Hand-over note, customer visit

The customer staffs help desks in libraries and museums, writes its own software and repairs its own equipment. Visitors walk past its tablets, so it wants a desktop companion robot: a head with a face under a clear dome, on a moving neck. It turns to whoever speaks, nods, shows a mood and answers.

What they need:
- 50 a year. Aim for a works cost of €1,200 each, with at most €4,000 of tooling in all.
- Upright, it fits 250 x 250 mm of desk and 460 mm of height. Under 3 kg, as staff carry it between rooms.
- The head turns 90° each way at 90°/s and nods 25° each way at 60°/s, eight hours a day.
- People lean on things: 50 N down on top of the dome, up to 30 mm from its middle, head upright.
- One switch stops all motion. When power goes, the head must come to rest without a hard knock or a strain on the wiring.
- Mood shows through real movement as well as graphics. Whether it is listening must be visible from every side.
- It hears which side a voice comes from, and its camera has an undistorted view.
- The neck's workings stay on view, but no wiring outside except the supply lead.
- It runs from the 12 V, 6 A adapters they already own, with 5.5 x 2.1 mm plugs.
- Indoor rooms with paper dust, which must stay off the face.
- Their technicians change any drive, screen, camera or circuit board with hand tools, without breaking a glued joint.

On our side: we are a model-making and prototype shop. We have no injection press and can't cut gears, and one fitter builds each robot from start to finish.

The designer's answer:

**What a leaning hand asks of the neck**

1. Load cases. I estimate the head at 1.3 kg, its centre 145 mm above the nod axis. Held at 25° it asks 1.3 × 9.81 × 0.145 × sin 25° = 0.78 N m, possibly for hours. The hand on the upright dome asks 50 × 0.030 = 1.5 N m. The neck must give 1.5 N m within its continuous rating.

2. The dome moves with the head. With a fixed dome, the head's top corner, 248 mm above the axis and 59 mm forward, would swing out to 156 mm at 25°, its 6 mm rounding included. That needs a dome over 312 mm wide, and the desk allows 250.

**Two drives that share both motions**

3. A bevel-gear differential. A turntable with a separate nod drive is simpler, but one servo of the chosen type is rated at 0.98 N m, short of 1.5. In a differential both servos share either motion: 2 × 0.98 × 0.95 = 1.86 N m, taken as 1.85. Two equal catalogue servos with built-in encoders also suit the cost aim. Each turns up to 115° either way, at 150°/s when both motions run together. The price is that the nod axis stays with the base.

4. Printed gears. We can't cut gears, so the three mitre gears are sintered PA12: 20 stub teeth, module 5, 106 mm over the tips. At the 3.6 N m peak each mesh carries 1.8 / 0.042 = 43 N, and the tooth root sees about 43 / (20 × 4.2 × 0.35) = 1.5 MPa. Backlash of 0.5 mm at 50 mm radius is 0.6° of play, or 3 mm at the camera.

5. Shafts. Each aluminium gear hub runs in a 6804 bearing in an acetal boss. The cross shaft runs in the hubs on 6801 bearings. A C45 stem is pressed into it and carries the head on two more 6801s, 19.5 mm apart. The worst case is a hand on the edge of a head lying on its stop: 50 × 0.180 = 9.0 N m, and 0.9 more from the head's own weight. The 12 mm stem with its 7 mm bore has a section modulus of 150 mm³, so it sees 66 MPa. Each pan bearing sees 9.9 / 0.0195 = 510 N, about half its static rating.

**When the power goes**

6. Stops instead of brakes. Brakes would hold the head but add cost and bulk to both drives. A steel disc keyed to each end of the cross shaft has a tab that reaches through the side gear into the boss. Its tongue leans on rubber from 18° of nod and the tab stops hard at 28°. The slot in the gear stops the turn at 96°, before the neck cable is strained. In the last 7° of working nod the servos squeeze the rubber.

7. One cable through the neck. The controller sits in the head, so only three cores cross the joints. They run through 7 mm bores in hub, cross shaft, stem and post. Two loose turns round the left hub take up its rotation. A slip ring would add cost and wear for a turn of only 115° each way.

8. One switch. It follows the jack and cuts all eight drives and the controller. With each neck servo's current limited to 1.8 A, the fused branches draw at most 1.8 + 1.8 + 1.6 = 5.2 A from the 6 A adapter.

**Getting a square head into a round dome**

9. Two formed shells. The cube is 162 mm across its rounded edges and the dome's foot only 134 mm, so a one-piece dome couldn't go over it. The dome is parted at its widest point and stands rim to rim on a bowl. Both are PETG sheet, 1.5 and 1.6 mm, formed over simple tools where moulds would break the tooling budget. The dome clears the cube's edges by 1.8 mm.

10. Ears on their own rods. They pass through 45.5 mm holes with 0.75 mm of clearance all round, so the dome's load never reaches them. Only a soft foam ring bridges the gap. Each holds a speaker, a lit ring and a microphone; the microphones are 189 mm apart.

11. Camera above the dome. Behind formed sheet it would look through a curved, reflecting wall. In the antenna, 57 mm above the roof, it looks through an open hole.

**A face that moves**

12. Three small displays and six sub-micro servos. One large screen means fewer parts, but leaves no room for moving brows and one fault blanks the face. Two servos swing copper-plated coils above the eyes; four bare horns frown behind a smoked pane. Lamps round the neck shine into a clear disc that is seen from every side.

**Staying upright**

13. No ballast. The feet stand close together fore and aft, which puts the tipping line 98 mm from the middle. On the leading edge of a dome tilted to its stop, 50 N acts at 180 mm: 50 × 0.082 = 4.1 N m against about 1.3 N m from the robot's weight. Holding that would take some 2.9 kg of ballast and break the 3 kg limit. Unfastened it can tip, so a quick-release desk mount must hold the base down fore and aft, against 4.1 − 1.3 = 2.8 N m plus a margin to be set.

**Making**

- Pillars, gears, cube frame, face carrier and ear shells: sintered PA12, without tools. Their hollow shapes and cradles need no draft.
- Base and collar, both 210 mm across: PETG filament prints, each with its flat face on the bed.
- Panes, rings, deck, gaskets and stop discs: laser-cut sheet, flat except for the discs' one bend and the foam rings round the ears, which take the dome's curve.
- Metal hubs, shafts, posts and rods: turned. Bearing seats that must agree are cut in one set-up where possible.
- Dome: its wall has only 1.1° of draft, so its raised tool collapses to release it.
- Bought: servos, displays, camera, bearings, speakers, microphones, switch, jack and fasteners.

**Assembly**

1. Build each pillar with servo, boss, hub and gear. The gear goes on last, as it covers the other screws.
2. Press the stem into the cross shaft, draw the cable through, push both drives on and screw the neck to the base. Fit power board and bottom plate.
3. Lower collar and top gear onto the stem, with the gears' marks in mesh, and tighten the nut.
4. Add deck, posts, bowl, clear disc and neck light, then the cube frame.
5. Slide in the carrier with servos and controller, fit the ear rods, then the front pane with its displays, and the back pane.
6. Plug in the antenna, lower the dome and drive its three screws. Fit the ears through the dome and its foam rings.

For service the ears come off first, then the dome. Two screws free the front pane with displays and brows.

**Check against the brief**

- Cost and tooling: not costed; parts, hours and tools must be priced against €1,200 each and €4,000 in all. Printed nylon, laser-cut sheet, two forming tools and catalogue servos serve them.
- Size: met, 224 x 210 x 418 mm of the 250 x 250 x 460 allowed.
- Mass: about 2.3 kg by estimate; to be weighed.
- Turn and nod: ranges met, 90° and 25° each way inside stops at 96° and 28°, but the nod is a true nod only when facing forward. At 90° of turn it becomes a sideways lean. Can the customer accept that? A true nod there needs its drive above the turn, with a servo rated for at least 1.5 N m, and a desk mount that also holds the base down sideways. Speeds to be tested, also against the rubber.
- Eight hours a day: holding torque is 0.78 of 1.85 N m; servo life to be tested.
- 50 N hand: the neck holds it (1.5 of 1.85 N m). The thin roof will give; its sag and strength are to be tested. On a tilted head the same hand back-drives the neck and can tip the robot.
- Power loss: stops protect the cable; softness of the landing to be tested.
- Stop switch: missed for now. It cuts every drive, but a tilted head may then still sink onto its stops; to be tested. Springs on the nod axis must balance its weight, alone up to 18° (1.3 × 9.81 × 0.145 × sin 18° = 0.57 N m) and with the rubber from there to the stop (0.9 N m), so that the servos' friction holds what is left. Their size and seats are to be worked out.
- Adapter: its plug fits, and its 6 A cover the 5.2 A peak with the servos' current limit set. Many jacks of this size are rated at 5 A or less, so this one is specified for at least 6 A; its heating is to be tested.
- Moving face, light on every side: provided; legibility to be tested.
- Hearing direction: to be tested.
- Camera view: met, through an open hole.
- Neck on view, no wiring outside: met, though the camera's ribbon shows through the clear antenna tube. The open gears can pinch fingers and collect dust. Clear guards must cover both meshes through the whole nod; their shape is to be worked out.
- Dust on the face: missed for now. Foam seals the floor. The 0.75 mm gaps round the ears would let dust in, so a soft foam ring, 2 mm thick, closes each from inside the dome. It laps the ear by only 0.3 mm, to load it lightly, yet by more than the 0.2 mm that the dome can shift on its lugs. Three ways in are still open: the bare joint between dome and bowl, the camera's hole, which leads down the antenna past the ribbon, and the bores round the ears' and neck's cables. All need seals, then a dust test.
- Heat: the head may draw 19 W inside a nearly closed dome; to be tested with all seals in place.
- Repair: met. Glued in, the mouth display and neck light couldn't be changed without breaking a joint. So two clips with four screws press the display onto its foam, and four screws hold the light, which comes out with the cube off its posts and two leads to unsolder. The camera and its cap are glued into the antenna, so the spare is a complete antenna with camera and lamp: with the dome off and the ribbon unlatched, the lid's screws and one nut under the roof free it. The other drives, screens and boards come out by screws, the ear boards after a snap-on band and with two speaker leads to unsolder, the neck servos only with the neck off its base.

The model that follows doesn't have the desk mount, the nod springs, the gear guards and the seals at dome joint, ribbon and cable bores yet. They and the customer's answer on the nod hold up its release.

design.py (build123d, millimetres) builds the pieces and their assembly, and ends with product, the parts list, where each made piece names the folder of its shop programs. Its other words: bodies: what moves as one, the first standing still; joins: how the copies of a body hold; joints: a tree, each at 0 in the pose drawn; couples: gears, screws, belts and cables; cables: drawn only; order: each copy with the way it comes from, and how far; show: about six seconds of the product at work; bends: pressed aside as the other moves; yearly: how many are made in a year; spec: the ratings, loads, sizes and flows of such a product; drives: what moves each axis; tools: tool points with their payload. Part 1 of 3:

FILE: design.py
"""Desk companion: a display face in a copper cube, under a clear dome, on a differential neck."""
import math
from functools import cache

from build123d import *


# ---------------------------------------------------------------- axes
AXIS_Z = 69  # tilt axis above the desk; the pan axis crosses it
PAN = 10
TILT_RANGE, PAN_RANGE, BROW_RANGE, FROWN_RANGE = 25, 90, 20, 15  # each way
TILT_STOP, PAN_STOP = 28, 96  # where the stop discs catch the unpowered head and save the neck cable
TILT_CUSHION = 18  # from here to the stop the head leans on rubber buffers

# ---------------------------------------------------------------- shop sizes
PLAY = 0.2  # a side, between printed pieces
LEAD = 0.5  # lead-in chamfers
M3_FREE, M3_CBORE, M2_FREE = 3.4, 6.4, 2.4
INSERT_D, INSERT_L, INSERT_HOLE, INSERT_BOSS = 4, 4, 7, 9  # M3 heat-set insert
ST22_PILOT, ST17_PILOT = 1.7, 1.3  # for thread-forming screws
M3_NUT = (3, 5.5, 2.4)  # thread, across flats, height
KEY_PIN_D, KEY_PIN_H, KEY_HOLE_D = 3, 2.5, 3.3  # printed pins that let a piece go on one way only
SMALL_BEARING = (12, 21, 5, 14.9)  # 6801: bore, outside, width, over the inner ring
LARGE_BEARING = (20, 32, 7, 23.8)  # 6804
BUSH_HOLE, BUSH_BORE, BUSH_L = 6, 4.8, 6  # where a cable enters metal
CABLE_BORE, LINER_L = 7, 15  # through hubs, cross shaft, stem and posts, with nylon liners at the mouths

# ---------------------------------------------------------------- base
BASE_D, BASE_Z0, BASE_Z1, BASE_WALL = 210, 1, 10, 2.6
FOOT_D, FOOT_H, FOOT_R = 12, 3, 95.5
FOOT_ANGLES = (45, 77, 103, 135, 225, 257, 283, 315)  # close together fore and aft, where the head leans
PLATE_T, PLATE_SCREW_R = 0.91, 94
PILLAR_X, PILLAR_R, PILLAR_FLAT, PILLAR_WALL, FLAT_WALL = 74, 38, 60.4, 2.5, 3
BASE_CHORD = round((BASE_D**2 / 4 - PILLAR_R**2 + PILLAR_X**2) / (2 * PILLAR_X), 1)  # where the pillars leave the disc
PILLAR_SCREWS = [(x, s * y) for x, y in ((-6.5, 28), (19, 24)) for s in (1, -1)]  # from the pillar's axis
PILLAR_PINS = [(PILLAR_FLAT + FLAT_WALL / 2 - PILLAR_X, s * 21) for s in (1, -1)]
PIN_D, PIN_H, PILLAR_SEAT = 2.8, 2.5, 6.3  # the pillar's pins in the base, and the height of its screws' seats
PILLAR_SCREW_HOLE, PIN_SLOT_L = 3.6, 3.8  # the pins locate the pillar: coarse screw holes, and a slot for the rear pin
PORT_X, PORT_FACE, JACK_Z, SWITCH_Z = 2, 35.5, 26, 50  # rear of the left pillar
POWER_X, POWER_SIZE, PCB_T = -80.5, (36, 36), 1.6  # it hangs under the left pillar, its pins' tails 2.4 clear of the bottom plate
POWER_HOLE_Y, POWER_EAR, POWER_GAP = 22, 9, 0.5  # its two ears, and the room round it in the base's window
POWER_SOCKETS = {"jack": (9.5, 12), "switch": (-11, 12), "right servo": (-11.6, -13), "left servo": (-0.6, -13), "neck": (10.4, -13)}
LEAD_Y, LEAD_SLOTS = -20.5, [(80, 14, 9), (-71, 10, 5)]  # the right servo's lead runs under the base; its slots: x, length, width

# ---------------------------------------------------------------- neck; heights count from the crossing of the axes
MODULE, TEETH, PRESSURE_ANGLE, BACKLASH = 5, 20, 20, 0.5  # mitre gears
ADDENDUM, DEDENDUM = 0.8 * MODULE, 1.0 * MODULE  # stub teeth
GEAR_TOE, GEAR_BACK, TOE_TIP_R = 34.5, 49.5, 36  # the tips are eased toward the toe
BOSS_D, BOSS_Z0, BOSS_SCREW_R, BOSS_PILOT_D, BOSS_SEAT = 73, 50.1, 30, 50, 56.4
BOSS_SCREW_ANGLES, BOSS_RING, BOSS_RING_Z = (60, 120, 240, 300), (23, 26.5), 43.6  # the ring's gap is the tilt stop
BUFFER_T, BUFFER_R, BUFFER_STRETCH = 3, (22.6, 27.2, 30.2), 0.1  # rubber, 60 Shore A; radii of its lugs, its bridge and its rim
BUFFER_SEAT_R, BUFFER_SEAT_W = 25.7, 3.15  # a groove at the foot of the boss's ring holds the buffer
DRUM_ID, DRUM_END, DRUM_GAP = 47, 71.7, (-2, 10, 67.5)  # the boss's pilot is a drum round the neck cable's coil; the corner of its way out
NECK_CABLE, TIE_ANGLE, TIE_Z, TIE_HOLE, TIE_SIZE = 3, 110, 66, 3, (2, 1)  # a cable tie holds the coil's fixed end to the drum
RIG_D, RIG_AT = 2.5, (0, -19)  # a pin through stop disc, side gear, hub and boss holds tilt and pan at zero while the servos are set
MARK_D, MARK_DEPTH, SIDE_MARK_R, TOP_MARK_R = 2, 0.6, 40, 43  # at zero the top gear's marked tooth stands in the left gear's marked gap
NOSE_D, FLANGE_T = 26, 3  # both kinds of hub
HUB_FLANGE_D, HUB_FLANGE_Z, HUB_FLANGE_T, GEAR_POCKET_D = 44, 43, 5, 62
HUB_SCREW_R, GEAR_SCREW_SEAT = 17.5, 39.5  # the side gear is screwed on last, from its toe
HUB_SHOULDER_D, HUB_TAIL_D, HUB_END, HUB_SEAT, HUB_RECESS_D = 23.5, 19.8, 68, 51, 19.8
HUB_SLOT_W, HUB_SLOT_Z = 4, 60.2  # the neck cable is laid in here, from the hub's end
HUB_NOSE_Z, SHAFT_BEARING_Z, HUB_BEARING_Z = 37.5, 38, 52.6
SHAFT_D, JOURNAL_D, JOURNAL_END, ABUTMENT_D = 20, 12.01, 43.5, 14.5  # the 6801s stay on the cross shaft, and the hubs slide off them
KEY_D, KEY_FLAT, KEY_END = 18, 6.5, 37  # the cross shaft's seats for the stop discs
STOP_D, STOP_T, STOP_BEND, STOP_SLOT_R = 54, 2.28, 3.4, 21.8  # a steel disc, flush in each side gear's face
TAB_R, TAB_W, TAB_END = 23.6, 14, 46.2  # its tab reaches through the gear's slot into the boss's ring
TONGUE_W, TONGUE_END = 4, 49.5  # and ends in a tongue between the buffer's lugs
STEM_D, STEM_PRESS_D, STEM_Z0, STEM_Z1, STEM_THREAD = 14.8, 12.04, -3.5, 71.5, 8.5
STEM_SEAT, STEM_HOLE_Z, STEM_JOURNAL_D, STEM_SLOT_W, STEM_SLOT_Z = 12, -4.5, 11.99, 6.5, 1.5
STEM_FLAT, STEM_FLAT_Z = 6.9, (12, 22)  # the press's jig holds this flat, so that the cable's slot looks left
PAN_BEARINGS_Z, WASHER_T = (38, 57.5), 1
PAN_FLANGE_D, PAN_SCREW_R, PAN_PIN = 50, 20.5, (0, 31)
SERVO_SIZE, SERVO_TOP, SERVO_FACE = (45.2, 24.7, 32), 10.2, 72  # STS3215 case; its end above the axis
SERVO_POST_D = 6
SERVO_HOLES, SERVO_DISC, SERVO_PCD = [(29, 10.25), (29, -10.25)], (20, 3), 14  # STS3215 mounting holes and output disc

# ---------------------------------------------------------------- collar and neck of the head
COLLAR_D, COLLAR_Z0, COLLAR_Z1, COLLAR_WALL, COLLAR_FLOOR = 210, 129.5, 154.5, 2.4, 3
RING_OD, RING_ID, RING_T, RING_SCREW_R, RING_SCREWS = 209, 158, 2.5, 95, 12
DECK_D, DECK_T, RIB_T, RIB_FROM = 180.4, 1.52, 1.8, 55
M3_WASHER, M12_WASHER = (7, 3.2, 0.5), (24, 13, 2.5)
GASKET, GASKET_T, GASKET_SET = (130, 66), 0.76, M3_WASHER[2]  # washers in its holes carry the screws' force
DOME_T, DOME_R, DOME_Z0, DOME_Z1, DOME_CORNER = 1.5, 86.4, 191.5, 343.5, 25
DOME_DRAFT = 1.1
BOWL_R, BOWL_T = 67.2, 1.6  # the dome is parted at its crease, so that the cube goes in, and stands on the bowl's rim
LUG_ANGLES, LUG_SPAN, LUG_WALL, LUG_Z = (90, 210, 330), 80, 2, (-6, 8)  # clear lugs in the bowl centre the dome
LUG_SCREW_Z, LUG_BOSS = 4, (9, 5.5)  # a clear screw through the dome into each; its boss's width and depth
PEG, NOTCH, PEG_ANGLE = 4, 4.4, 12  # a square peg on each, in notches of both rims, lets the dome seat only facing forward
BOWL_Z = COLLAR_Z1 + GASKET_SET
PAD_SIZE, PAD_AT, PAD_T, PAD_HOLE, SPACER_D = (43, 38), (-21, -32), 2, 26, 10
DISC_D, DISC_T, DISC_SCREW_R = 124, 6, 53  # its clear screws stand outside the neck light
DISC_PINS, DISC_PIN = [(31, 12), (50, 24), (56, 24)], (1, 3.5)  # rings of blind holes that catch the light: radius, count; diameter, depth
DISC_GROOVE = (58.5, 59.5, 0.3)  # engraved: radii, depth
DISC_Z = BOWL_Z + BOWL_T + PAD_T
SEAT_OD, SEAT_T = 80, 4
LIGHT_OD, LIGHT_ID, LIGHT_Z = 96, 71, DISC_Z + DISC_T + SEAT_T
LIGHT_SCREW_R = 37.6  # into the seat, between sleeve and lamps
LAMP_R, LIGHT_LEAD_ANGLE, LIGHT_LEAD_D = 44, 345, 7
SLEEVE_D, SLEEVE_WALL, SLEEVE_GAP = 70, 2, 2  # the gap under the cube takes up what the clear sheets stray
POST_D, POSTS, POST_EDGE, POST_SCREW_R, POST_TAP = 19.05, [(13, -13), (-13, 13)], 0.3, 6.5, 8

# ---------------------------------------------------------------- cube; heights are above the desk
CUBE_W, CUBE_Z0, CUBE_H, CUBE_CORNER, CUBE_EDGE, BAR = 118, 193, 124, 15, 6, 7
SIDE_WINDOW, TOP_WINDOW_W, WINDOW_CORNER = (99, 106), 88, 5
FLOOR_W, PANE_T, PANE_AT, LEDGE = 54, 1.5, 54, 1.5
FLOOR_Z = CUBE_Z0 + BAR
CARRIER_T, CARRIER_W, CARRIER_TOP, BULKHEAD_Y, FRONT_WALL_Y = 2.4, 100, 307, 4, -43.5
BRACKET_SCREWS, CARRIER_SCREWS = ([(s * 20, y) for s in (1, -1)] for y in (-26, 37))  # with the front two out, the pane slides off with displays, brows and their horns
BRACKET_W, BRACKET_H, BRACKET_END = 70, 44, -21.5
PANE_SCREWS = [(s * 30, z) for z in (212, 239) for s in (1, -1)]  # behind the mouth
BACK_SCREWS = [(s * 20, t * 50.5) for s in (1, -1) for t in (1, -1)]  # from the cube's middle; the back pane opens on the controller
CABLE_SLOTS = [(0, 211, 66, 9), (0, 298.5, 80, 7)]  # in the bulkhead: x, z, length, width
EYE_X, EYE_Z, EYE_BOARD_D, EYE_FRAME_D, EYE_GLASS_D = 28.2, 275.2, 38, 35.6, 33
EYE_TAB, EYE_HOLE, EYE_PIN_X = (26.5, 22.8), (22, 9.4), 25.3  # GC9A01 module, from the middle of its glass
EYE_BAR = 3.8  # section of the bar that an eye's screws go into
PIN_PITCH, EYE_HEADER, EYE_PLUG_L = 2.54, 1.4, 14  # the eye's header takes a standard 7-way crimp housing
MOUTH_SIZE, MOUTH_Z, MOUTH_RIM, MOUTH_TAPE = (86, 50, 3.5), 225.5, 1.6, 2
MOUTH_SQUEEZE, MOUTH_CLIP, MOUTH_SCREW = 0.3, (8, 28, 1.4), (47.2, 10)  # clips press the display onto its tape: width, height, lip; their screws from its middle
HORN_Z, HORN_Y, HORN_T, HORN_ARM, FROWN_OFFSET = 296, -52, 1.4, 9.3, 16.2
MICRO_SIZE, MICRO_TOP, MICRO_HOLES = (8.2, 16, 16), 5, (7.4, -13.4)  # sub-micro servo: case, its end and its lugs' holes from the axis
MICRO_FACE, MICRO_LUG = 4.5, 1  # case behind the horn's front; lug thickness
BROW_WIRE, BROW_COIL_R, BROW_ARCH_R, BROW_ARCH_DROP, BROW_SPAN, BROW_TURNS = 0.7, 4.3, 34, 24.7, 44, 23
BROW_Y, BROW_CRANK_Y, BROW_LEG_X, BROW_BEND = -12.2, -6, 1, 1.5  # from the horn's front
BROW_LEG_Z = round(BROW_ARCH_R * math.cos(math.radians(BROW_SPAN / 2)) - BROW_ARCH_DROP, 2)
BOARD_SIZE, BOARD_Z, BOARD_Y = (94, 74), 255.5, 12  # controller
BOARD_HOLES = [(s * 43, t * 28) for s in (1, -1) for t in (1, -1)]
ADAPTER_Z, ADAPTER_SIZE, ADAPTER_HOLE_X = 309.4, (28, 12), 11.3
# sockets of the controller, seen from behind
SOCKETS = {**{f"servo {k + 1}": (x, 32) for k, x in enumerate((33.5, 24, 14.5, -14.5, -24, -33.5))}, "antenna": (0, 32),
           "left ear": (25, -20), "right ear": (-25, -20), "neck": (12, -31.5), "mouth": (-4, -20), "left eye": (29, -31.5),
           "right eye": (-29, -31.5), "neck light": (-12, -31.5)}

# ---------------------------------------------------------------- ears; heights count outward from the pan axis
EAR_Z, EAR_D, EAR_X0, EAR_X1, EAR_WALL, EAR_WEB = 253, 44, 68.5, 90, 2, 3
BAND_D, BAND_X1, BAND_LIP = 47, 94, 1.2
CAP_D, CAP_X1, CAP_EDGE = 42.4, 97.5, 3
GLOW_RING, GLOW_DOT, GLOW_ANGLES = (29, 26.4), 6, (30, 150, 270)
EAR_HOLE_D, SADDLE_R = 45.5, 86.1  # ear and band stay clear of the dome, and carry none of its load
EAR_SEAL = (43.4, 52, 2)  # a foam ring inside the dome laps each ear: bore, outside, thickness
ROD_D, ROD_BORE, ROD_X0, ROD_SOCKET, ROD_FLANGE = 7, 3.2, 12, 18, (25, 5)
ROD_FLAT, ROD_FLAT_W, ROD_FLAT_X, ROD_BLOCK = 3, 4, 21, (8.6, 6.5)  # a set screw stands on this flat; its block's front and half height
EAR_SCREW_R, EAR_SCREW_ANGLES = 9, (35, 145, 270)  # uneven, so that the ear goes on one way only
EAR_KEY_ANGLE, EAR_KEY_D = 30, 1.8  # clocks board and cap
BAFFLE_X, BAFFLE_T, SPEAKER_D, SPEAKER_LEAD_R = 84, 1.5, 23, 10.8
DUCT_WALL, DUCT_SPAN, BAFFLE_SCREW_R = 1.3, 100, 15.2  # a wall round the speaker leads its sound to the vents
VENT_ANGLES, VENT_SPAN, VENT_X = (234, 258, 282, 306), 20, 86  # at the back of the ear
MIC_AT, MIC_SIZE, MIC_PORT, MIC_GASKET = (0, 8.4), (6, 2.7), 2, (3, 1)  # outside the board, sealed to its own port in the cap; the gasket's bore and thickness
EAR_SOCKET_Y, EAR_SOCKET, EAR_PLUG = 15.3, (10, 2.9, 4.25), (9, 2.8, 6.3)  # JST SH, 8-way, top entry; the plug's height is that of the mated pair
FINGER_ANGLES, FINGER_SPAN, FINGER_T, FINGER_X, FINGER_SLIT = (90, 205, 350), 26, 1.4, (87, 89.7), 0.7  # spring fingers in the body hold the band
BARB, BARB_SPAN, BARB_RETURN = 0.6, 8, 35  # it comes off with about 10 N

# ---------------------------------------------------------------- antenna; heights are above the desk
TOP_HUB_D, TOP_HUB_Z0, TOP_HUB_Z1, TOP_HUB_WALL, LID_T, LID_SCREW_R = 50, 319.5, 340.5, 2, 1.5, 19.5
TOP_PIN, LID_SCREW_ANGLES = (0, 13.5), (10, 170)  # a pin clocks the hub to the dome, and uneven screws the lid to the hub
BLADE_W, BLADE_T = 4, 1.1  # a blade behind the ribbon reaches from the cuff into the lid, and aims the camera
HALO_D, HALO_Z, HALO_T = 77, 326.3, 5
TOP_WASHER_D, TOP_WASHER_T = 34, 2.5
BALL_D, BALL_H, BALL_SOCKET, BALL_THREAD, THREAD_FREE = 20, 7.3, 4.5, 18, 12.3
BALL_Z = DOME_Z1 + TOP_WASHER_T
TUBE_D, TUBE_WALL, TIP_Z = 12, 1, 417.7
CUFF_D, CUFF_Z0, CUFF_H, CUFF_SOCKET = 14.2, 380, 15.2, 5
TUBE_Z0, TUBE_Z1 = BALL_Z + BALL_H - BALL_SOCKET, CUFF_Z0 + CUFF_SOCKET
COIL_D, COIL_WIRE, COIL_TURNS = 9.8, 0.7, 16
CAMERA_Z, CAMERA_W, LENS_D, LAMP_Z = 400.2, 8.3, 7, 406.2
CAP_KEY = (2, 2.5)  # the cap has a hole before the lens, and a notch this wide and high that turns it there
RIBBON_W, RIBBON_T, RIBBON_Y, RIBBON_Z0 = 6, 0.3, 1.2, 314

CUT = Mode.SUBTRACT
UP = (Align.CENTER, Align.CENTER, Align.MIN)


# ================================================================ helpers
def polar(r, angles):
    return [(r * math.cos(math.radians(a)), r * math.sin(math.radians(a))) for a in angles]


def around(r, count, start=0):
    return polar(r, [start + 360 * k / count for k in range(count)])


def rounds(d, z0, z1, at=((0, 0),), mode=Mode.ADD):
    """Upright bosses, or holes with mode=CUT."""
    with Locations(*[(x, y, z0) for x, y in at]):
        Cylinder(d / 2, z1 - z0, align=UP, mode=mode)


def rounds_y(d, y0, y1, at, mode=Mode.ADD):
    """The same along Y, at (x, z)."""
    with Locations(*[(x, (y0 + y1) / 2, z) for x, z in at]):
        Cylinder(d / 2, y1 - y0, rotation=(90, 0, 0), mode=mode)


def block(x0, x1, y0, y1, z0, z1, mode=Mode.ADD):
    with Locations(((x0 + x1) / 2, (y0 + y1) / 2, (z0 + z1) / 2)):
        Box(abs(x1 - x0), abs(y1 - y0), abs(z1 - z0), mode=mode)


def lead_in(d, z, way, at=((0, 0),), size=LEAD):
    """Chamfers the mouth of a hole that opens toward +Z (way 1) or -Z (way -1)."""
    radii = (d / 2, d / 2 + size)[::way]
    with Locations(*[(x, y, z - way * size / 2) for x, y in at]):
        Cone(*radii, size, mode=CUT)


def half_section(points, corners=()):
    """The (r, z) outline of a round piece; corners: (index, radius)."""
    with BuildSketch(Plane.XZ, mode=Mode.PRIVATE) as s:
        with BuildLine():
            Polyline(*points, close=True)
        make_face()
        for k, radius in corners:
            fillet(s.vertices().sort_by_distance((*points[k], 0))[0], radius)
    return s.sketch


def sector(r0, r1, middle, span, z):
    with BuildSketch(Plane.XY.offset(z), mode=Mode.PRIVATE) as s:
        with BuildLine():
            inner, outer = (CenterArc((0, 0), r, middle - span / 2, span) for r in (r0, r1))
            Line(inner @ 0, outer @ 0)
            Line(inner @ 1, outer @ 1)
        make_face()
    return s.sketch


def rounded(plane, w, h, r, at=((0, 0),)):
    with BuildSketch(plane, mode=Mode.PRIVATE) as s:
        with Locations(*at):
            RectangleRounded(w, h, r)
    return s.sketch


def radial(angle, z):
    """A frame whose Z points outward from the axis, at that angle and height."""
    return Rot(0, 0, angle) * Pos(0, 0, z) * Plane.YZ.location


def across(y):
    """A sketch plane with x and z as in the head, that extrudes toward the face."""
    return Plane.XZ.offset(-y)


def flat_ring(outside, inside, t, holes=()):
    """A ring cut from sheet; holes: (diameter, places)."""
    with BuildPart() as p:
        rounds(outside, 0, t)
        for d, at in ([(inside, [(0, 0)])] if inside else []) + list(holes):
            rounds(d, 0, t, at, CUT)
    return p.part


def turned(points):
    with BuildPart() as p:
        revolve(half_section(points), Axis.Z)
    return p.part


# ================================================================ standard parts
@cache
def make_screw(kind, d, length):
    head_d, head_h, key = {("cap", 3): (5.5, 3, 2.5), ("button", 3): (5.7, 1.65, 2), ("pan", 2): (3.8, 1.66, 0),
                           ("pan", 2.2): (4.2, 1.83, 0), ("pan", 1.7): (3.2, 1.4, 0)}[kind, d]
    crown = {"cap": 0.1, "button": 0.8, "pan": 0.55}[kind] * head_h
    tip = 0.12 * d
    with BuildPart() as p:
        revolve(half_section([(0, -length), (d / 2 - tip, -length), (d / 2, tip - length), (d / 2, 0), (head_d / 2, 0), (head_d / 2, head_h), (0, head_h)], [(5, crown)]), Axis.Z)
        with BuildSketch(Plane.XY.offset(head_h)):
            if key:
                RegularPolygon(key / 2, 6, major_radius=False)
            else:
                Rectangle(d, d / 4)
                Rectangle(d / 4, d)
        extrude(amount=-0.55 * head_h, mode=CUT)
    return p.part


def make_set_screw(d, length):
    with BuildPart() as p:
        revolve(half_section([(0, -length), (d / 3, -length), (d / 2, d / 6 - length), (d / 2, 0), (0, 0)]), Axis.Z)
        with BuildSketch():
            RegularPolygon(d / 4, 6, major_radius=False)
        extrude(amount=-2, mode=CUT)
    return p.part


@cache
def make_nut(d, flats, height):
    with BuildPart() as p:
        with BuildSketch():
            RegularPolygon(flats / 2, 6, major_radius=False)
        extrude(amount=height)
        edge = 0.06 * flats
        revolve(half_section([(d / 2, 0), (flats / 2, 0), (0.6 * flats, edge), (0.6 * flats, height - edge), (flats / 2, height), (d / 2, height)]), Axis.Z, mode=Mode.INTERSECT)
    return p.part


@cache
def make_insert():
    return turned([(1.5, 0), (INSERT_D / 2, 0), (INSERT_D / 2, -INSERT_L), (1.5, -INSERT_L)])


@cache
def make_inner_ring(size):
    bore, _, width, ring = size
    r0, r1 = bore / 2, ring / 2
    return turned([(r0 + 0.3, 0), (r1, 0), (r1, width), (r0 + 0.3, width), (r0, width - 0.3), (r0, 0.3)])


@cache
def make_outer_ring(size):
    """With its balls and shields."""
    _, outside, width, ring = size
    r0, r1 = ring / 2 + 0.2, outside / 2
    return turned([(r0, 0), (r1 - 0.3, 0), (r1, 0.3), (r1, width - 0.3), (r1 - 0.3, width), (r0, width)])


def make_foot():
    return turned([(0, 0), (FOOT_D / 2, 0), (0.42 * FOOT_D, -FOOT_H), (0, -FOOT_H)])


def make_bush():
    return flat_ring(BUSH_HOLE - 0.1, BUSH_BORE, BUSH_L)


def make_liner():
    return flat_ring(CABLE_BORE - 0.1, CABLE_BORE - 0.9, LINER_L)


def make_cable_tie():
    """Closed round the drum's rim and the neck cable; its Z points outward from the drum's axis."""
    width, t = TIE_SIZE
    inside, outside, low = DRUM_ID / 2 - NECK_CABLE - 0.1, BOSS_PILOT_D / 2, TIE_Z + t / 2 + 0.5
    with BuildPart() as p:
        block(-width / 2, width / 2, low - t, DRUM_END + t, inside - t, outside + t)
        block(-width / 2, width / 2, low, DRUM_END, inside, outside, CUT)
        block(-1.8, 1.8, DRUM_END + t, DRUM_END + 3.6, outside - 3.6, outside)  # its head
    return p.part


def make_jack():
    return turned([(0, -13), (3.25, -13), (3.25, -8), (4, -8), (4, 0), (5, 0), (5, 2), (2.9, 2), (2.9, -7), (1, -7), (1, 0), (0, 0)])


def make_switch():
    with BuildPart() as p:
        block(-9.5, 9.5, -6.35, 6.35, -11, 0)
        block(-10.5, 10.5, -7.5, 7.5, 0, 2)
        with BuildSketch(Plane.XZ):
            Polygon((-8.3, 2), (8.3, 2), (8.3, 5.1), (-8.3, 3), align=None)
        extrude(amount=5, both=True)
        for x in (-3.5, 3.5):
            block(x - 0.4, x + 0.4, -2.4, 2.4, -17.1, -11)
    return p.part


def make_neck_servo():
    """STS3215; the output looks toward -Z and the case hangs toward +X."""
    length, width, height = SERVO_SIZE
    with BuildPart() as p:
        extrude(rounded(Plane.XY, length, width, 2, [(length / 2 - SERVO_TOP, 0)]), height)
        rounds(12, -0.8, 0)
        rounds(6.1, -0.8, 4, mode=CUT)
        rounds(1.6, 0, 6, SERVO_HOLES + [(8.3, y) for _, y in SERVO_HOLES], CUT)
    return p.part


def make_neck_servo_disc():
    d, t = SERVO_DISC
    with BuildPart() as p:
        rounds(d, 0, t)
        rounds(6, t, SERVO_FACE - HUB_END + 3.9)  # the 25-tooth spline
        rounds(3, 0, t, around(SERVO_PCD / 2, 4, 45), CUT)
    return p.part


@cache
def make_micro_servo():
    """Sub-micro servo; its origin is the front of its horn."""
    width, length, depth = MICRO_SIZE
    lug = FRONT_WALL_Y - HORN_Y
    with BuildPart() as p:
        block(-width / 2, width / 2, MICRO_FACE, MICRO_FACE + depth, MICRO_TOP - length, MICRO_TOP)
        rounds_y(width - 0.4, 2.6, MICRO_FACE, [(0, 0)])
        rounds_y(4.4, 2.6, MICRO_FACE, [(0, -4.5)])
        extrude(rounded(across(lug), width - 1.6, MICRO_HOLES[0] - MICRO_HOLES[1] + 4.4, 2.2, [(0, sum(MICRO_HOLES) / 2)]), MICRO_LUG)
        rounds_y(1.9, lug - MICRO_LUG, lug, [(0, z) for z in MICRO_HOLES], CUT)
        rounds_y(3.1, 2.6, 7, [(0, 0)], CUT)
    return p.part


def spline_section(y):
    with BuildSketch(across(y), mode=Mode.PRIVATE) as s:
        RegularPolygon(1.5, 8)
    return s.sketch


def make_micro_servo_shaft():
    with BuildPart() as p:
        extrude(spline_section(2.6), 2)
        rounds_y(3, 2.6, 6.9, [(0, 0)])
    return p.part


def make_frown_horn():
    with BuildPart() as p:
        with BuildSketch(across(HORN_T)):
            Circle(2.7)
            Polygon((2, 0), (1.3, HORN_ARM - 1.3), (-1.3, HORN_ARM - 1.3), (-2, 0), (-1.3, 1.3 - HORN_ARM), (1.3, 1.3 - HORN_ARM), align=None)
            with Locations((0, HORN_ARM - 1.3), (0, 1.3 - HORN_ARM)):
                Circle(1.3)
        extrude(amount=HORN_T)
        rounds_y(4.6, HORN_T, 2.4, [(0, 0)])
        extrude(spline_section(2.4), 1.8, mode=CUT)
    return p.part


def make_brow_horn():
    with BuildPart() as p:
        with BuildSketch(across(HORN_T)):
            Circle(2.7)
            SlotOverall(2 * HORN_ARM, 3.2)
            with Locations((0, HORN_ARM / 2 - 1)):
                RectangleRounded(4.2, HORN_ARM + 1, 1.5)
        extrude(amount=HORN_T)
        rounds_y(4.6, HORN_T, 2.4, [(0, 0)])
        extrude(spline_section(2.4), 1.8, mode=CUT)
        rounds_y(BROW_WIRE + 0.1, 0, HORN_T, [(s * BROW_LEG_X, BROW_LEG_Z) for s in (1, -1)], CUT)
    return p.part


EYE_PINS = [(EYE_PIN_X, PIN_PITCH * k) for k in range(-3, 4)]


def make_eye_board():
    """GC9A01 module; it looks toward +Z and its tab points to +X."""
    with BuildPart() as p:
        with BuildSketch():
            Circle(EYE_BOARD_D / 2)
            Rectangle(*EYE_TAB, align=(Align.MIN, Align.CENTER))
        extrude(amount=PCB_T)
        rounds(2.2, 0, PCB_T, [(EYE_HOLE[0], s * EYE_HOLE[1]) for s in (1, -1)], CUT)
        rounds(1.4, PCB_T, PCB_T + 0.6, EYE_PINS)
        block(EYE_PIN_X - 1.2, EYE_PIN_X + 1.2, -8.6, 8.6, -EYE_HEADER, 0)
        rounds(0.7, -7.5, -EYE_HEADER, EYE_PINS)
    return p.part


def make_eye_plug():
    with BuildPart() as p:
        with Locations((EYE_PIN_X, 0, -EYE_HEADER - EYE_PLUG_L)):
            Box(PIN_PITCH, len(EYE_PINS) * PIN_PITCH, EYE_PLUG_L, align=UP)
        rounds(0.69, -7.5, -EYE_HEADER, EYE_PINS, CUT)
        block(EYE_PIN_X - 1.05, EYE_PIN_X + 1.05, -8.6, 8.6, -EYE_HEADER - EYE_PLUG_L, -7.5, CUT)  # the crimps' chambers
    return p.part


def make_eye_backlight():
    with BuildPart() as p:
        with BuildSketch():
            Circle(EYE_FRAME_D / 2)
            Polygon((13, -11), (20, -6), (20, 6), (13, 11), align=None)
        extrude(amount=1.1)
    return p.part


def make_eye_glass():
    with BuildPart() as p:
        rounds(EYE_GLASS_D, 0, 0.7)
        chamfer(p.edges().sort_by(Axis.Z)[-1], 0.3)
    return p.part


def make_mouth_frame():
    w, h, t = MOUTH_SIZE
    with BuildPart() as p:
        Box(w, h, t, align=UP)
        block(MOUTH_RIM - w / 2, w / 2 - MOUTH_RIM, MOUTH_RIM - h / 2, h / 2 - MOUTH_RIM, t - 1.2, t, CUT)
        block(-10, 10, -2.2, 2.2, -6, 0)  # its socket
    return p.part


def make_mouth_glass():
    with BuildPart() as p:
        Box(MOUTH_SIZE[0] - 2 * MOUTH_RIM - 0.1, MOUTH_SIZE[1] - 2 * MOUTH_RIM - 0.1, 1, align=UP)
    return p.part


def make_speaker():
    return turned([(0, -2.5), (6, -2.5), (6, -1.6), (9.5, 0), (SPEAKER_D / 2, 0), (SPEAKER_D / 2, 1.2), (10, 1.2), (4, 0), (0, 0.6)])


def make_microphone():
    with BuildPart() as p:
        rounds(MIC_SIZE[0], 0, MIC_SIZE[1])
        rounds(1, 2, MIC_SIZE[1], mode=CUT)
    return p.part


def make_ear_socket():
    w, d, h = EAR_SOCKET
    with BuildPart() as p:
        Box(w, d, h, align=UP)
        block(0.8 - w / 2, w / 2 - 0.8, 0.5 - d / 2, d / 2 - 0.5, 1.2, h, CUT)
    return p.part


def make_ear_plug():
    (w, d, mated), (socket_w, socket_d, h) = EAR_PLUG, EAR_SOCKET
    with BuildPart() as p:
        block(-w / 2, w / 2, -d / 2, d / 2, h, mated)
        block(0.79 - socket_w / 2, socket_w / 2 - 0.79, 0.49 - socket_d / 2, socket_d / 2 - 0.49, 1.3, h)
    return p.part


def make_camera():
    with BuildPart() as p:
        block(-CAMERA_W / 2, CAMERA_W / 2, -1, RIBBON_Y, -CAMERA_W / 2, CAMERA_W / 2)
        rounds_y(LENS_D, -2.6, -1, [(0, 0)])
        rounds_y(5, -3.6, -2.6, [(0, 0)])
        rounds_y(1.6, -3.6, -3.2, [(0, 0)], CUT)
    return p.part


def make_ribbon():
    with BuildPart() as p:
        block(-RIBBON_W / 2, RIBBON_W / 2, RIBBON_Y, RIBBON_Y + RIBBON_T, 0, LAMP_Z - 0.9 - RIBBON_Z0)
    return p.part


def make_lamp():
    """A 5 mm RGB lamp, its four legs bent back to the ribbon."""
    with BuildPart() as p:
        revolve(half_section([(0, 0), (2.9, 0), (2.9, 1), (2.5, 1), (2.5, 8.6), (0, 8.6)], [(4, 2.45)]), Axis.Z)
        for x in (-1.9, -0.63, 0.63, 1.9):
            block(x - 0.25, x + 0.25, -0.25, 0.25, -1.7, 0)
            block(x - 0.25, x + 0.25, 0.25, RIBBON_Y, -1.7, -1.2)
    return p.part


def make_adapter():
    """Break-out board with an upright socket for the ribbon."""
    with BuildPart() as p:
        extrude(rounded(Plane.XY, *ADAPTER_SIZE, 1), PCB_T)
        rounds(M2_FREE, 0, PCB_T, [(s * ADAPTER_HOLE_X, 0) for s in (1, -1)], CUT)
        block(-8.5, 8.5, -1.5, 4, PCB_T, 5)
        block(-6, 6, 0.2, 4, 5, 8)
        rounds(1, 3, 5, [(s * 7.2, -0.65) for s in (1, -1)], CUT)
        block(-RIBBON_W / 2 - 0.1, RIBBON_W / 2 + 0.1, RIBBON_Y, RIBBON_Y + RIBBON_T, RIBBON_Z0 - ADAPTER_Z, 8, CUT)
    return p.part


def make_adapter_latch():
    with BuildPart() as p:
        block(-8.5, 8.5, -1.5, 0.2, 5, 7.2)
        rounds(1, 3, 5, [(s * 7.2, -0.65) for s in (1, -1)])
        extrude(rounded(across(-0.7), 1.6, 1.3, 0.3, [(3.1 * k, 6.1) for k in range(-2, 3)]), 1, mode=CUT)  # contact windows
    return p.part


# ================================================================ base
PLATE_SCREWS = around(PLATE_SCREW_R, 6, 30)
BASE_PILLAR_SCREWS = [(s * (PILLAR_X + x), y) for x, y in PILLAR_SCREWS for s in (1, -1)]
POWER_HOLES = [(0, s * POWER_HOLE_Y) for s in (1, -1)]
POWER_SCREWS = [(POWER_X + x, y) for x, y in POWER_HOLES]
FEET = polar(FOOT_R, FOOT_ANGLES)
PLATE_TOP = FOOT_H + PLATE_T
BOSS_SCREWS = polar(BOSS_SCREW_R, BOSS_SCREW_ANGLES)


def base_outline(inset, z):
    with BuildSketch(Plane.XY.offset(z), mode=Mode.PRIVATE) as s:
        Circle(BASE_D / 2 - inset)
        Rectangle(2 * (BASE_CHORD - 0.1 - inset), BASE_D, mode=Mode.INTERSECT)
    return s.sketch


def power_outline(grow=0):
    with BuildSketch(mode=Mode.PRIVATE) as s:
        RectangleRounded(POWER_SIZE[0] + 2 * grow, POWER_SIZE[1] + 2 * grow, 2 + grow)
        SlotCenterToCenter(2 * POWER_HOLE_Y, POWER_EAR + 2 * grow, rotation=90)
        fillet([v for v in s.vertices() if abs(v.X) < POWER_EAR and abs(v.Y) < POWER_HOLE_Y - 1], 1)
    return s.sketch


def make_base():
    skin = BASE_Z1 - BASE_WALL
    with BuildPart() as p:
        extrude(base_outline(0, BASE_Z0), BASE_Z1 - BASE_Z0)
        extrude(base_outline(BASE_WALL, BASE_Z0), skin - BASE_Z0, mode=CUT)
        with BuildSketch(Plane.XY.offset(PLATE_TOP)) as ribs:
            with Locations(*[(0, v) for v in (-66, -34, 0, 34, 66)]):
                Rectangle(BASE_D, RIB_T)
            with Locations(*[(v, 0) for v in (-58, 0, 58)]):
                Rectangle(RIB_T, BASE_D)
            with Locations((0, LEAD_Y)):
                Rectangle(BASE_D, 12, mode=CUT)
            with Locations(*FEET, *PLATE_SCREWS, *BASE_PILLAR_SCREWS):
                Circle(INSERT_BOSS / 2 + 1)
            add(base_outline(1, 0), mode=Mode.INTERSECT)
        extrude(ribs.sketch, skin - PLATE_TOP)
        rounds(INSERT_D, PLATE_TOP, BASE_Z1 - 1.4, PLATE_SCREWS, CUT)
        rounds(PILLAR_SCREW_HOLE, PLATE_TOP, BASE_Z1, BASE_PILLAR_SCREWS, CUT)
        rounds(M3_CBORE, PLATE_TOP, PILLAR_SEAT, BASE_PILLAR_SCREWS, CUT)
        rear_pins, front_pins = ([(s * (PILLAR_X + u), v) for s in (1, -1)] for u, v in PILLAR_PINS)
        rounds(PIN_D + 2 * PLAY, PLATE_TOP, BASE_Z1, front_pins, CUT)
        with BuildSketch(Plane.XY.offset(PLATE_TOP)) as pin_slots:
            with Locations(*rear_pins):
                SlotOverall(PIN_SLOT_L, PIN_D + 2 * PLAY, rotation=90)
        extrude(pin_slots.sketch, BASE_Z1 - PLATE_TOP, mode=CUT)
        with BuildSketch(Plane.XY.offset(PLATE_TOP)) as ways:  # the power board's window and the lead's slots
            with Locations((POWER_X, 0)):
                add(power_outline(POWER_GAP))
            for x, length, width in LEAD_SLOTS:
                with Locations((x, LEAD_Y)):
                    RectangleRounded(length, width, 1)
        extrude(ways.sketch, BASE_Z1 - PLATE_TOP, mode=CUT)
    return p.part


def make_bottom_plate():
    with BuildPart() as p:
        extrude(base_outline(BASE_WALL + 0.4, 0), PLATE_T)
        rounds(M3_FREE, 0, PLATE_T, PLATE_SCREWS, CUT)
    return p.part


def capsule(r):
    with BuildSketch(Plane.XZ, mode=Mode.PRIVATE) as s:
        with BuildLine():
            Polyline((0, AXIS_Z + r), (0, BASE_Z1), (r, BASE_Z1), (r, AXIS_Z))
            CenterArc((0, AXIS_Z), r, 0, 90)
        make_face()
    return s.sketch


def pillar(ports):
    """About its own upright axis, the flat face toward -X."""
    flat, inner = PILLAR_FLAT - PILLAR_X, PILLAR_R - PILLAR_WALL
    cheek, screws = SERVO_SIZE[1] / 2 + PLAY, [(y, -down) for down, y in BOSS_SCREWS]
    inserts = PILLAR_SCREWS + [(-x - PILLAR_X, y) for x, y in POWER_SCREWS if ports]
    with BuildPart() as room:
        revolve(capsule(inner), Axis.Z)
        split(bisect_by=Plane.YZ.offset(flat + FLAT_WALL))
        for s in (1, -1):  # the servo's cradle
            block(SERVO_FACE - PILLAR_X, PILLAR_R, s * cheek, s * (cheek + 2), AXIS_Z - 34, AXIS_Z + PILLAR_R, CUT)
        for x, y in inserts:
            rounds(INSERT_BOSS, BASE_Z1, BASE_Z1 + 9, [(x, y)], CUT)
            block(x - 3, x + 3, y, math.copysign(PILLAR_R, y), BASE_Z1, BASE_Z1 + 9, CUT)
        with Locations(Plane.YZ * Pos(0, AXIS_Z)):
            rounds(INSERT_BOSS, flat, flat + INSERT_HOLE + 1.5, screws, CUT)
            for y, z in screws:
                block(y, math.copysign(PILLAR_R, y), z - 4, z + 4, flat, flat + INSERT_HOLE + 1.5, CUT)
        if ports:
            block(PORT_X - 9.5, PORT_X + 9.5, -PILLAR_R, 2 - PORT_FACE, JACK_Z - 7, SWITCH_Z + 13, CUT)
    with BuildPart() as p:
        revolve(capsule(PILLAR_R), Axis.Z)
        split(bisect_by=Plane.YZ.offset(flat))
        add(room.part, mode=CUT)
        with BuildSketch(Plane.XY.offset(BASE_Z0)):  # the skirt outside the base disc
            Circle(PILLAR_R)
            split(bisect_by=Plane.YZ.offset(BASE_CHORD + 0.1 - PILLAR_X))
        extrude(amount=BASE_Z1 - BASE_Z0)
        rounds(PIN_D, BASE_Z1 - PIN_H, BASE_Z1, PILLAR_PINS)
        chamfer(p.edges().filter_by_position(Axis.Z, BASE_Z1 - PIN_H - 0.1, BASE_Z1 - PIN_H + 0.1), LEAD)
        rounds(INSERT_D, BASE_Z1, BASE_Z1 + INSERT_HOLE, inserts, CUT)
        with Locations(Plane.YZ * Pos(0, AXIS_Z)):
            rounds(BOSS_PILOT_D + 2 * PLAY, flat, flat + FLAT_WALL + 0.1, mode=CUT)
            lead_in(BOSS_PILOT_D + 2 * PLAY, flat, -1)
            rounds(INSERT_D, flat, flat + INSERT_HOLE, screws, CUT)
            rounds(SERVO_POST_D + 2 * PLAY, flat, flat + FLAT_WALL + 0.1, [(y, -down) for down, y in SERVO_HOLES], CUT)
            if ports:  # the cable tie passes here
                rounds(4, flat, flat + FLAT_WALL + 0.1, [(y, -down) for down, y in polar(BOSS_PILOT_D / 2, [TIE_ANGLE])], CUT)
        if ports:  # jack and stop switch
            extrude(rounded(across(-PORT_FACE), 16, SWITCH_Z - JACK_Z + 17.5, 1, [(PORT_X, (SWITCH_Z + JACK_Z + 5) / 2)]), 5, mode=CUT)
            rounds_y(8.3, -PILLAR_R, -30, [(PORT_X, JACK_Z)], CUT)
            block(PORT_X - 6.45, PORT_X + 6.45, -PILLAR_R, -30, SWITCH_Z - 9.6, SWITCH_Z + 9.6, CUT)  # KCD1 rocker's cut-out
    return p.part


def make_left_pillar():
    return pillar(ports=True)


def make_right_pillar():
    return pillar(ports=False)


def make_power_board():
    with BuildPart() as p:
        extrude(power_outline(), PCB_T)
        rounds(3.2, 0, PCB_T, POWER_HOLES, CUT)
    return p.part


# ================================================================ neck: most pieces have their origin where the axes cross
def boss_outline():
    """Outside and inside, each from the gear's side."""
    _, outside, width, _ = LARGE_BEARING
    seat, floor, drum = (outside - 0.08) / 2, HUB_BEARING_Z + width, PILLAR_FLAT + 1.6  # seat of the 6804 bearing
    return ([(BOSS_RING[1], BOSS_RING_Z), (BOSS_RING[1], BOSS_Z0), (BOSS_D / 2 - 0.3, BOSS_Z0), (BOSS_D / 2, BOSS_Z0 + 0.3), (BOSS_D / 2, PILLAR_FLAT),
             (BOSS_PILOT_D / 2, PILLAR_FLAT), (BOSS_PILOT_D / 2, DRUM_END - LEAD), (BOSS_PILOT_D / 2 - LEAD, DRUM_END)],
            [(BOSS_RING[0], BOSS_RING_Z), (BOSS_RING[0], BOSS_Z0), (seat + LEAD, BOSS_Z0), (seat, BOSS_Z0 + LEAD), (seat, floor), (outside / 2 - 1.5, floor),
             (outside / 2 - 1.5, drum), (DRUM_ID / 2, drum), (DRUM_ID / 2, DRUM_END)])


BOSS_HOLES = [(M3_FREE, M3_CBORE, BOSS_SCREWS), (M2_FREE, 4.6, SERVO_HOLES)]  # hole, counterbore, places


def tab_way(r0, r1, turn, z, width=TAB_W):
    """What a stop disc's tab sweeps of a ring, turning so far each way from upright (-X)."""
    with BuildSketch(Plane.XY.offset(z), mode=Mode.PRIVATE) as s:
        Polygon((0, 0), *polar(2 * r1, [180 + turn * k / 2 for k in range(-2, 3)]), align=None)
        with Locations(Rot(0, 0, 180 + turn), Rot(0, 0, 180 - turn)):
            Rectangle(2 * r1, width, align=(Align.MIN, Align.CENTER))
        Circle(r1, mode=Mode.INTERSECT)
        Circle(r0, mode=CUT)
    return s.sketch


def make_bearing_boss():
    outside, inside = boss_outline()
    with BuildPart() as p:
        revolve(half_section(outside + inside[::-1]), Axis.Z)
        with Locations((0, 0, BOSS_Z0 - BUFFER_SEAT_W)):
            add(flat_ring(BOSS_D, 2 * BUFFER_SEAT_R, BUFFER_SEAT_W), mode=CUT)
        extrude(tab_way(BOSS_RING[0] - 1, BOSS_RING[1] + 1, TILT_STOP, BOSS_RING_Z), BOSS_Z0 - BOSS_RING_Z, dir=(0, 0, 1), mode=CUT)
        for d, counterbore, at in BOSS_HOLES:
            rounds(d, BOSS_Z0, PILLAR_FLAT, at, CUT)
            rounds(counterbore, BOSS_Z0, BOSS_SEAT, at, CUT)
        rounds(RIG_D, BOSS_Z0, BOSS_SEAT, [RIG_AT], CUT)
        x, y, z = DRUM_GAP
        block(x, BOSS_D, y, BOSS_D, z, DRUM_END, CUT)
        with Locations(radial(TIE_ANGLE, TIE_Z)):
            rounds(TIE_HOLE, DRUM_ID / 2 - 1, BOSS_D, mode=CUT)
    return p.part


def make_tilt_buffer():
    """Stretched over the boss's ring into its groove; two lugs fill the ends of the ring's gap."""
    lug, bridge, rim = BUFFER_R
    with BuildPart() as p:
        with BuildSketch():
            Circle(rim)
            Circle(BUFFER_SEAT_R - BUFFER_STRETCH, mode=CUT)
            add(tab_way(lug, bridge, TILT_STOP, 0))
            add(tab_way(lug - 1, bridge, TILT_CUSHION, 0, TONGUE_W), mode=CUT)
        extrude(amount=BUFFER_T)
    return p.part


def make_servo_post():
    return flat_ring(SERVO_POST_D, M2_FREE, SERVO_FACE - PILLAR_FLAT)


def tooth_gap(z, turn):
    """The gap between two teeth in the plane z: the back cone's involute, drawn toward the apex."""
    pitch = MODULE * TEETH / 2
    cone, alpha = pitch * math.sqrt(2), math.radians(PRESSURE_ANGLE)
    base = cone * math.cos(alpha)

    def flank(height, side):
        a = math.acos(min(base / (cone + height), 1))
        half = (math.pi * MODULE + BACKLASH) / (4 * cone) + math.tan(a) - a - math.tan(alpha) + alpha
        r = z * (pitch + height / math.sqrt(2)) / (pitch - height / math.sqrt(2))
        return polar(r, [turn + side * math.degrees(half * math.sqrt(2))])[0]

    heights = [base - cone + 0.2 + (ADDENDUM + 0.3 + cone - base) * k / 5 for k in range(6)]
    with BuildSketch(Plane.XY.offset(z), mode=Mode.PRIVATE) as s:
        with BuildLine():
            for side in (1, -1):
                Spline(*[flank(h, side) for h in heights])
            Polyline(flank(heights[0], 1), flank(-DEDENDUM, 1), flank(-DEDENDUM, -1), flank(heights[0], -1))
            Polyline(flank(heights[-1], 1), flank(heights[-1] + 1, 0), flank(heights[-1], -1))
        make_face()
    return s.sketch


@cache
def mitre_gear(first_gap):
    pitch, rise = MODULE * TEETH / 2, ADDENDUM / math.sqrt(2)
    with BuildPart() as gap:
        loft([tooth_gap(z, first_gap) for z in (GEAR_TOE - 1, GEAR_BACK + 1)], ruled=True)
    with BuildPart() as p:
        revolve(half_section([(0, GEAR_TOE), (TOE_TIP_R, GEAR_TOE), (pitch + rise, pitch - rise),
                              (2 * pitch - GEAR_BACK, GEAR_BACK), (0, GEAR_BACK)]), Axis.Z)
        with PolarLocations(0, TEETH):
            add(gap.part, mode=CUT)
    return p.part


HUB_SCREWS, HUB_PIN, DISC_SCREWS = around(HUB_SCREW_R, 4, 45), (HUB_SCREW_R, 0), around(SERVO_PCD / 2, 4, 45)

def make_side_gear():
    with BuildPart() as p:
        add(mitre_gear(0))
        rounds(NOSE_D + PLAY, GEAR_TOE, GEAR_BACK, mode=CUT)
        rounds(GEAR_POCKET_D, HUB_FLANGE_Z, GEAR_BACK, mode=CUT)
        lead_in(NOSE_D + PLAY, HUB_FLANGE_Z, 1, size=0.8)
        rounds(M3_FREE, HUB_NOSE_Z, HUB_FLANGE_Z, HUB_SCREWS, CUT)
        rounds(M3_CBORE, HUB_NOSE_Z, GEAR_SCREW_SEAT, HUB_SCREWS, CUT)
        rounds(KEY_PIN_D, HUB_FLANGE_Z, HUB_FLANGE_Z + KEY_PIN_H, [HUB_PIN])
        rounds(RIG_D + PLAY, HUB_NOSE_Z, HUB_FLANGE_Z, [RIG_AT], CUT)
        rounds(MARK_D, GEAR_BACK - MARK_DEPTH, GEAR_BACK, [(-SIDE_MARK_R, 0)], CUT)
        rounds(STOP_D + 1, GEAR_TOE, HUB_NOSE_Z, mode=CUT)
        extrude(tab_way(STOP_SLOT_R, STOP_D / 2 + 0.5, PAN_STOP, HUB_NOSE_Z), HUB_FLANGE_Z - HUB_NOSE_Z, dir=(0, 0, 1), mode=CUT)  # its ends are the pan stop
    return p.part


PAN_TOP = COLLAR_Z0 - AXIS_Z
PAN_FLANGE_Z = PAN_TOP - FLANGE_T


def make_top_gear():
    with BuildPart() as p:
        add(mitre_gear(180 / TEETH))
        rounds(BOSS_D, GEAR_BACK, PAN_TOP)
        rounds(NOSE_D + PLAY, GEAR_TOE, PAN_TOP, mode=CUT)
        rounds(PAN_FLANGE_D + 1, PAN_FLANGE_Z, PAN_TOP, mode=CUT)
        lead_in(NOSE_D + PLAY, PAN_FLANGE_Z, 1, size=0.8)
        rounds(INSERT_D, PAN_FLANGE_Z - INSERT_HOLE, PAN_FLANGE_Z, around(PAN_SCREW_R, 6), CUT)
        rounds(KEY_PIN_D, PAN_TOP, PAN_TOP + KEY_PIN_H, [PAN_PIN])
        rounds(MARK_D, GEAR_BACK - MARK_DEPTH, GEAR_BACK, [(-TOP_MARK_R, 0)], CUT)
    return p.part


def gear_hub_outline():
    """Outside, from the nose to the servo's disc; inside, from the nose."""
    bore, seat, width, _ = SMALL_BEARING
    journal, flange_back = LARGE_BEARING[0] / 2 + 0.005, HUB_FLANGE_Z + HUB_FLANGE_T
    journal_end = HUB_BEARING_Z + LARGE_BEARING[2]
    outside = [(NOSE_D / 2 - LEAD, HUB_NOSE_Z), (NOSE_D / 2, HUB_NOSE_Z + LEAD), (NOSE_D / 2, HUB_FLANGE_Z), (HUB_FLANGE_D / 2, HUB_FLANGE_Z),
               (HUB_FLANGE_D / 2, flange_back), (HUB_SHOULDER_D / 2, flange_back), (HUB_SHOULDER_D / 2, HUB_BEARING_Z), (journal, HUB_BEARING_Z),
               (journal, journal_end), (HUB_TAIL_D / 2, journal_end + LEAD), (HUB_TAIL_D / 2, HUB_END - LEAD), (HUB_TAIL_D / 2 - LEAD, HUB_END)]
    inside = [(seat / 2 + LEAD, HUB_NOSE_Z), (seat / 2 + 0.005, HUB_NOSE_Z + LEAD), (seat / 2 + 0.005, SHAFT_BEARING_Z + width),
              (HUB_RECESS_D / 2, SHAFT_BEARING_Z + width), (HUB_RECESS_D / 2, HUB_SEAT), (CABLE_BORE / 2, HUB_SEAT)]
    return outside, inside


def make_gear_hub():
    outside, inside = gear_hub_outline()
    with BuildPart() as p:
        revolve(half_section(outside + [(CABLE_BORE / 2, HUB_END)] + inside[::-1]), Axis.Z)
        for d, at in ((3, HUB_SCREWS), (KEY_HOLE_D, [HUB_PIN]), (RIG_D, [RIG_AT])):
            rounds(d, HUB_FLANGE_Z, HUB_FLANGE_Z + HUB_FLANGE_T, at, CUT)
        rounds(3.2, HUB_SEAT, HUB_END, DISC_SCREWS, CUT)
        block(-NOSE_D / 2, 0, -HUB_SLOT_W / 2, HUB_SLOT_W / 2, HUB_SLOT_Z, HUB_END, CUT)
    return p.part


def pan_hub_outline():
    _, seat, width, _ = SMALL_BEARING
    z0, z1, r = PAN_BEARINGS_Z[0], PAN_BEARINGS_Z[1] + width, seat / 2 - 0.005
    outside = [(NOSE_D / 2 - LEAD, z0), (NOSE_D / 2, z0 + LEAD), (NOSE_D / 2, PAN_FLANGE_Z), (PAN_FLANGE_D / 2, PAN_FLANGE_Z),
               (PAN_FLANGE_D / 2, PAN_TOP), (NOSE_D / 2, PAN_TOP), (NOSE_D / 2, z1 - LEAD), (NOSE_D / 2 - LEAD, z1)]
    inside = [(r + LEAD, z0), (r, z0 + LEAD), (r, z0 + width), (9, z0 + width), (9, z1 - width), (r, z1 - width), (r, z1 - LEAD), (r + LEAD, z1)]
    return outside, inside


def make_pan_hub():
    outside, inside = pan_hub_outline()
    with BuildPart() as p:
        revolve(half_section(outside + inside[::-1]), Axis.Z)
        rounds(M3_FREE, PAN_FLANGE_Z, PAN_TOP, around(PAN_SCREW_R, 6), CUT)
    return p.part


def shaft_end():
    """One end of the cross shaft, from its face inward."""
    return [(JOURNAL_D / 2 - LEAD, JOURNAL_END), (JOURNAL_D / 2, JOURNAL_END - LEAD), (JOURNAL_D / 2, SHAFT_BEARING_Z), (ABUTMENT_D / 2, SHAFT_BEARING_Z),
            (ABUTMENT_D / 2, KEY_END), (KEY_D / 2 - 0.3, KEY_END), (KEY_D / 2, KEY_END - 0.3), (KEY_D / 2, GEAR_TOE), (SHAFT_D / 2, GEAR_TOE)]


def make_cross_shaft():
    """Along Z; the stem's hole looks toward -X."""
    end = [(CABLE_BORE / 2, JOURNAL_END)] + shaft_end()
    drilled = STEM_SEAT / 2 - 0.1
    point = drilled / math.tan(math.radians(59))
    with BuildPart() as p:
        revolve(half_section(end + [(r, -z) for r, z in end[::-1]]), Axis.Z)
        with Locations(Rot(0, -90, 0)):
            add(turned([(0, STEM_HOLE_Z - point), (drilled, STEM_HOLE_Z), (STEM_SEAT / 2, STEM_HOLE_Z + 0.5), (STEM_SEAT / 2, SHAFT_D), (0, SHAFT_D)]), mode=CUT)
        for s in (1, -1):
            block(-SHAFT_D, -KEY_FLAT, -SHAFT_D, SHAFT_D, s * GEAR_TOE, s * JOURNAL_END, CUT)
    return p.part


def stop_blank(tab, tongue=0):
    """The stop disc in the flat, with its tab so far from the middle."""
    root, relief = TAB_R - STOP_BEND - STOP_T / 2, 2.4
    with BuildSketch(mode=Mode.PRIVATE) as s:
        Circle(STOP_D / 2)
        with Locations((-root - relief / 2, 0)):
            Rectangle(STOP_D, TAB_W + 2 * relief, align=(Align.MAX, Align.CENTER), mode=CUT)
        Rectangle(tab, TAB_W, align=(Align.MAX, Align.CENTER))
        Rectangle(tab + tongue, TONGUE_W, align=(Align.MAX, Align.CENTER))
        with Locations(*[(-root - relief / 2, t * (TAB_W + relief) / 2) for t in (1, -1)]):
            Circle(relief / 2, mode=CUT)
        Circle(KEY_D / 2 + 0.1, mode=CUT)
        with Locations((-KEY_FLAT - 0.1, 0)):
            Rectangle(KEY_D / 2, KEY_D, align=(Align.MAX, Align.CENTER))
        with Locations(RIG_AT):
            Circle(RIG_D / 2, mode=CUT)
    return s.sketch


def make_stop_disc():
    start, height, centre = TAB_R - STOP_BEND, TAB_END - GEAR_TOE, (STOP_BEND - TAB_R, STOP_T + STOP_BEND)
    with BuildPart() as p:
        extrude(stop_blank(start), STOP_T)
        block(-STOP_D, -start, -TAB_W / 2, TAB_W / 2, 0, STOP_T, CUT)
        with BuildSketch(Plane.XZ):
            with BuildLine():
                inner, outer = (CenterArc(centre, r, 180, 90) for r in (STOP_BEND, STOP_BEND + STOP_T))
                Polyline(inner @ 0, (-TAB_R, height), (-TAB_R - STOP_T, height), outer @ 0)
                Line(inner @ 1, outer @ 1)
            make_face()
        extrude(amount=TAB_W / 2, both=True)
        block(-TAB_R - STOP_T, -TAB_R, -TONGUE_W / 2, TONGUE_W / 2, height, TONGUE_END - GEAR_TOE)
    return p.part


def stem_outline():
    """The lower shoulder stops on the cross shaft; the nut draws the bearings against the upper one."""
    r, body, top = STEM_PRESS_D / 2, STEM_D / 2, PAN_BEARINGS_Z[0]
    return [(r - LEAD, STEM_Z0), (r, STEM_Z0 + 1), (r, SHAFT_D / 2), (body, SHAFT_D / 2), (body, top), (STEM_JOURNAL_D / 2, top),
            (STEM_JOURNAL_D / 2, STEM_Z1 - 0.8), (STEM_JOURNAL_D / 2 - 0.8, STEM_Z1)]


def make_stem():
    with BuildPart() as p:
        revolve(half_section([(CABLE_BORE / 2, STEM_Z0)] + stem_outline() + [(CABLE_BORE / 2, STEM_Z1)]), Axis.Z)
        with Locations(Plane.YZ * Pos(0, STEM_SLOT_Z)):
            rounds(STEM_SLOT_W, -STEM_D, 0, mode=CUT)
        block(-STEM_D, 0, -STEM_SLOT_W / 2, STEM_SLOT_W / 2, STEM_Z0, STEM_SLOT_Z, CUT)
        block(-STEM_D, -STEM_FLAT, -STEM_D, STEM_D, *STEM_FLAT_Z, CUT)
    return p.part


def make_stem_sleeve():
    top = PAN_BEARINGS_Z[0] - 1
    with BuildPart() as p:
        rounds(SHAFT_D - 0.2, 4.2, top)  # the saddle's tips are blunt
        rounds(STEM_D + 0.3, 0, top, mode=CUT)
        Cylinder(SHAFT_D / 2, 2 * SHAFT_D, rotation=(0, 90, 0), mode=CUT)
    return p.part


SPACER_BORE, SPACER_L = 12.1, PAN_BEARINGS_Z[1] - PAN_BEARINGS_Z[0] - SMALL_BEARING[2]


def make_stem_spacer():
    return flat_ring(ABUTMENT_D, SPACER_BORE, SPACER_L)


def make_stem_washer():
    return flat_ring(ABUTMENT_D, SPACER_BORE, WASHER_T)


# ================================================================ collar
RING_HOLES = around(RING_SCREW_R, RING_SCREWS)
DISC_HOLES = around(DISC_SCREW_R, 4, 45)
DISC_PIN_HOLES = [at for r, count in DISC_PINS for at in around(r, count, 180 / count)]
LIGHT_LEAD = polar(LAMP_R, [LIGHT_LEAD_ANGLE])
LIGHT_SCREWS = around(LIGHT_SCREW_R, 4)
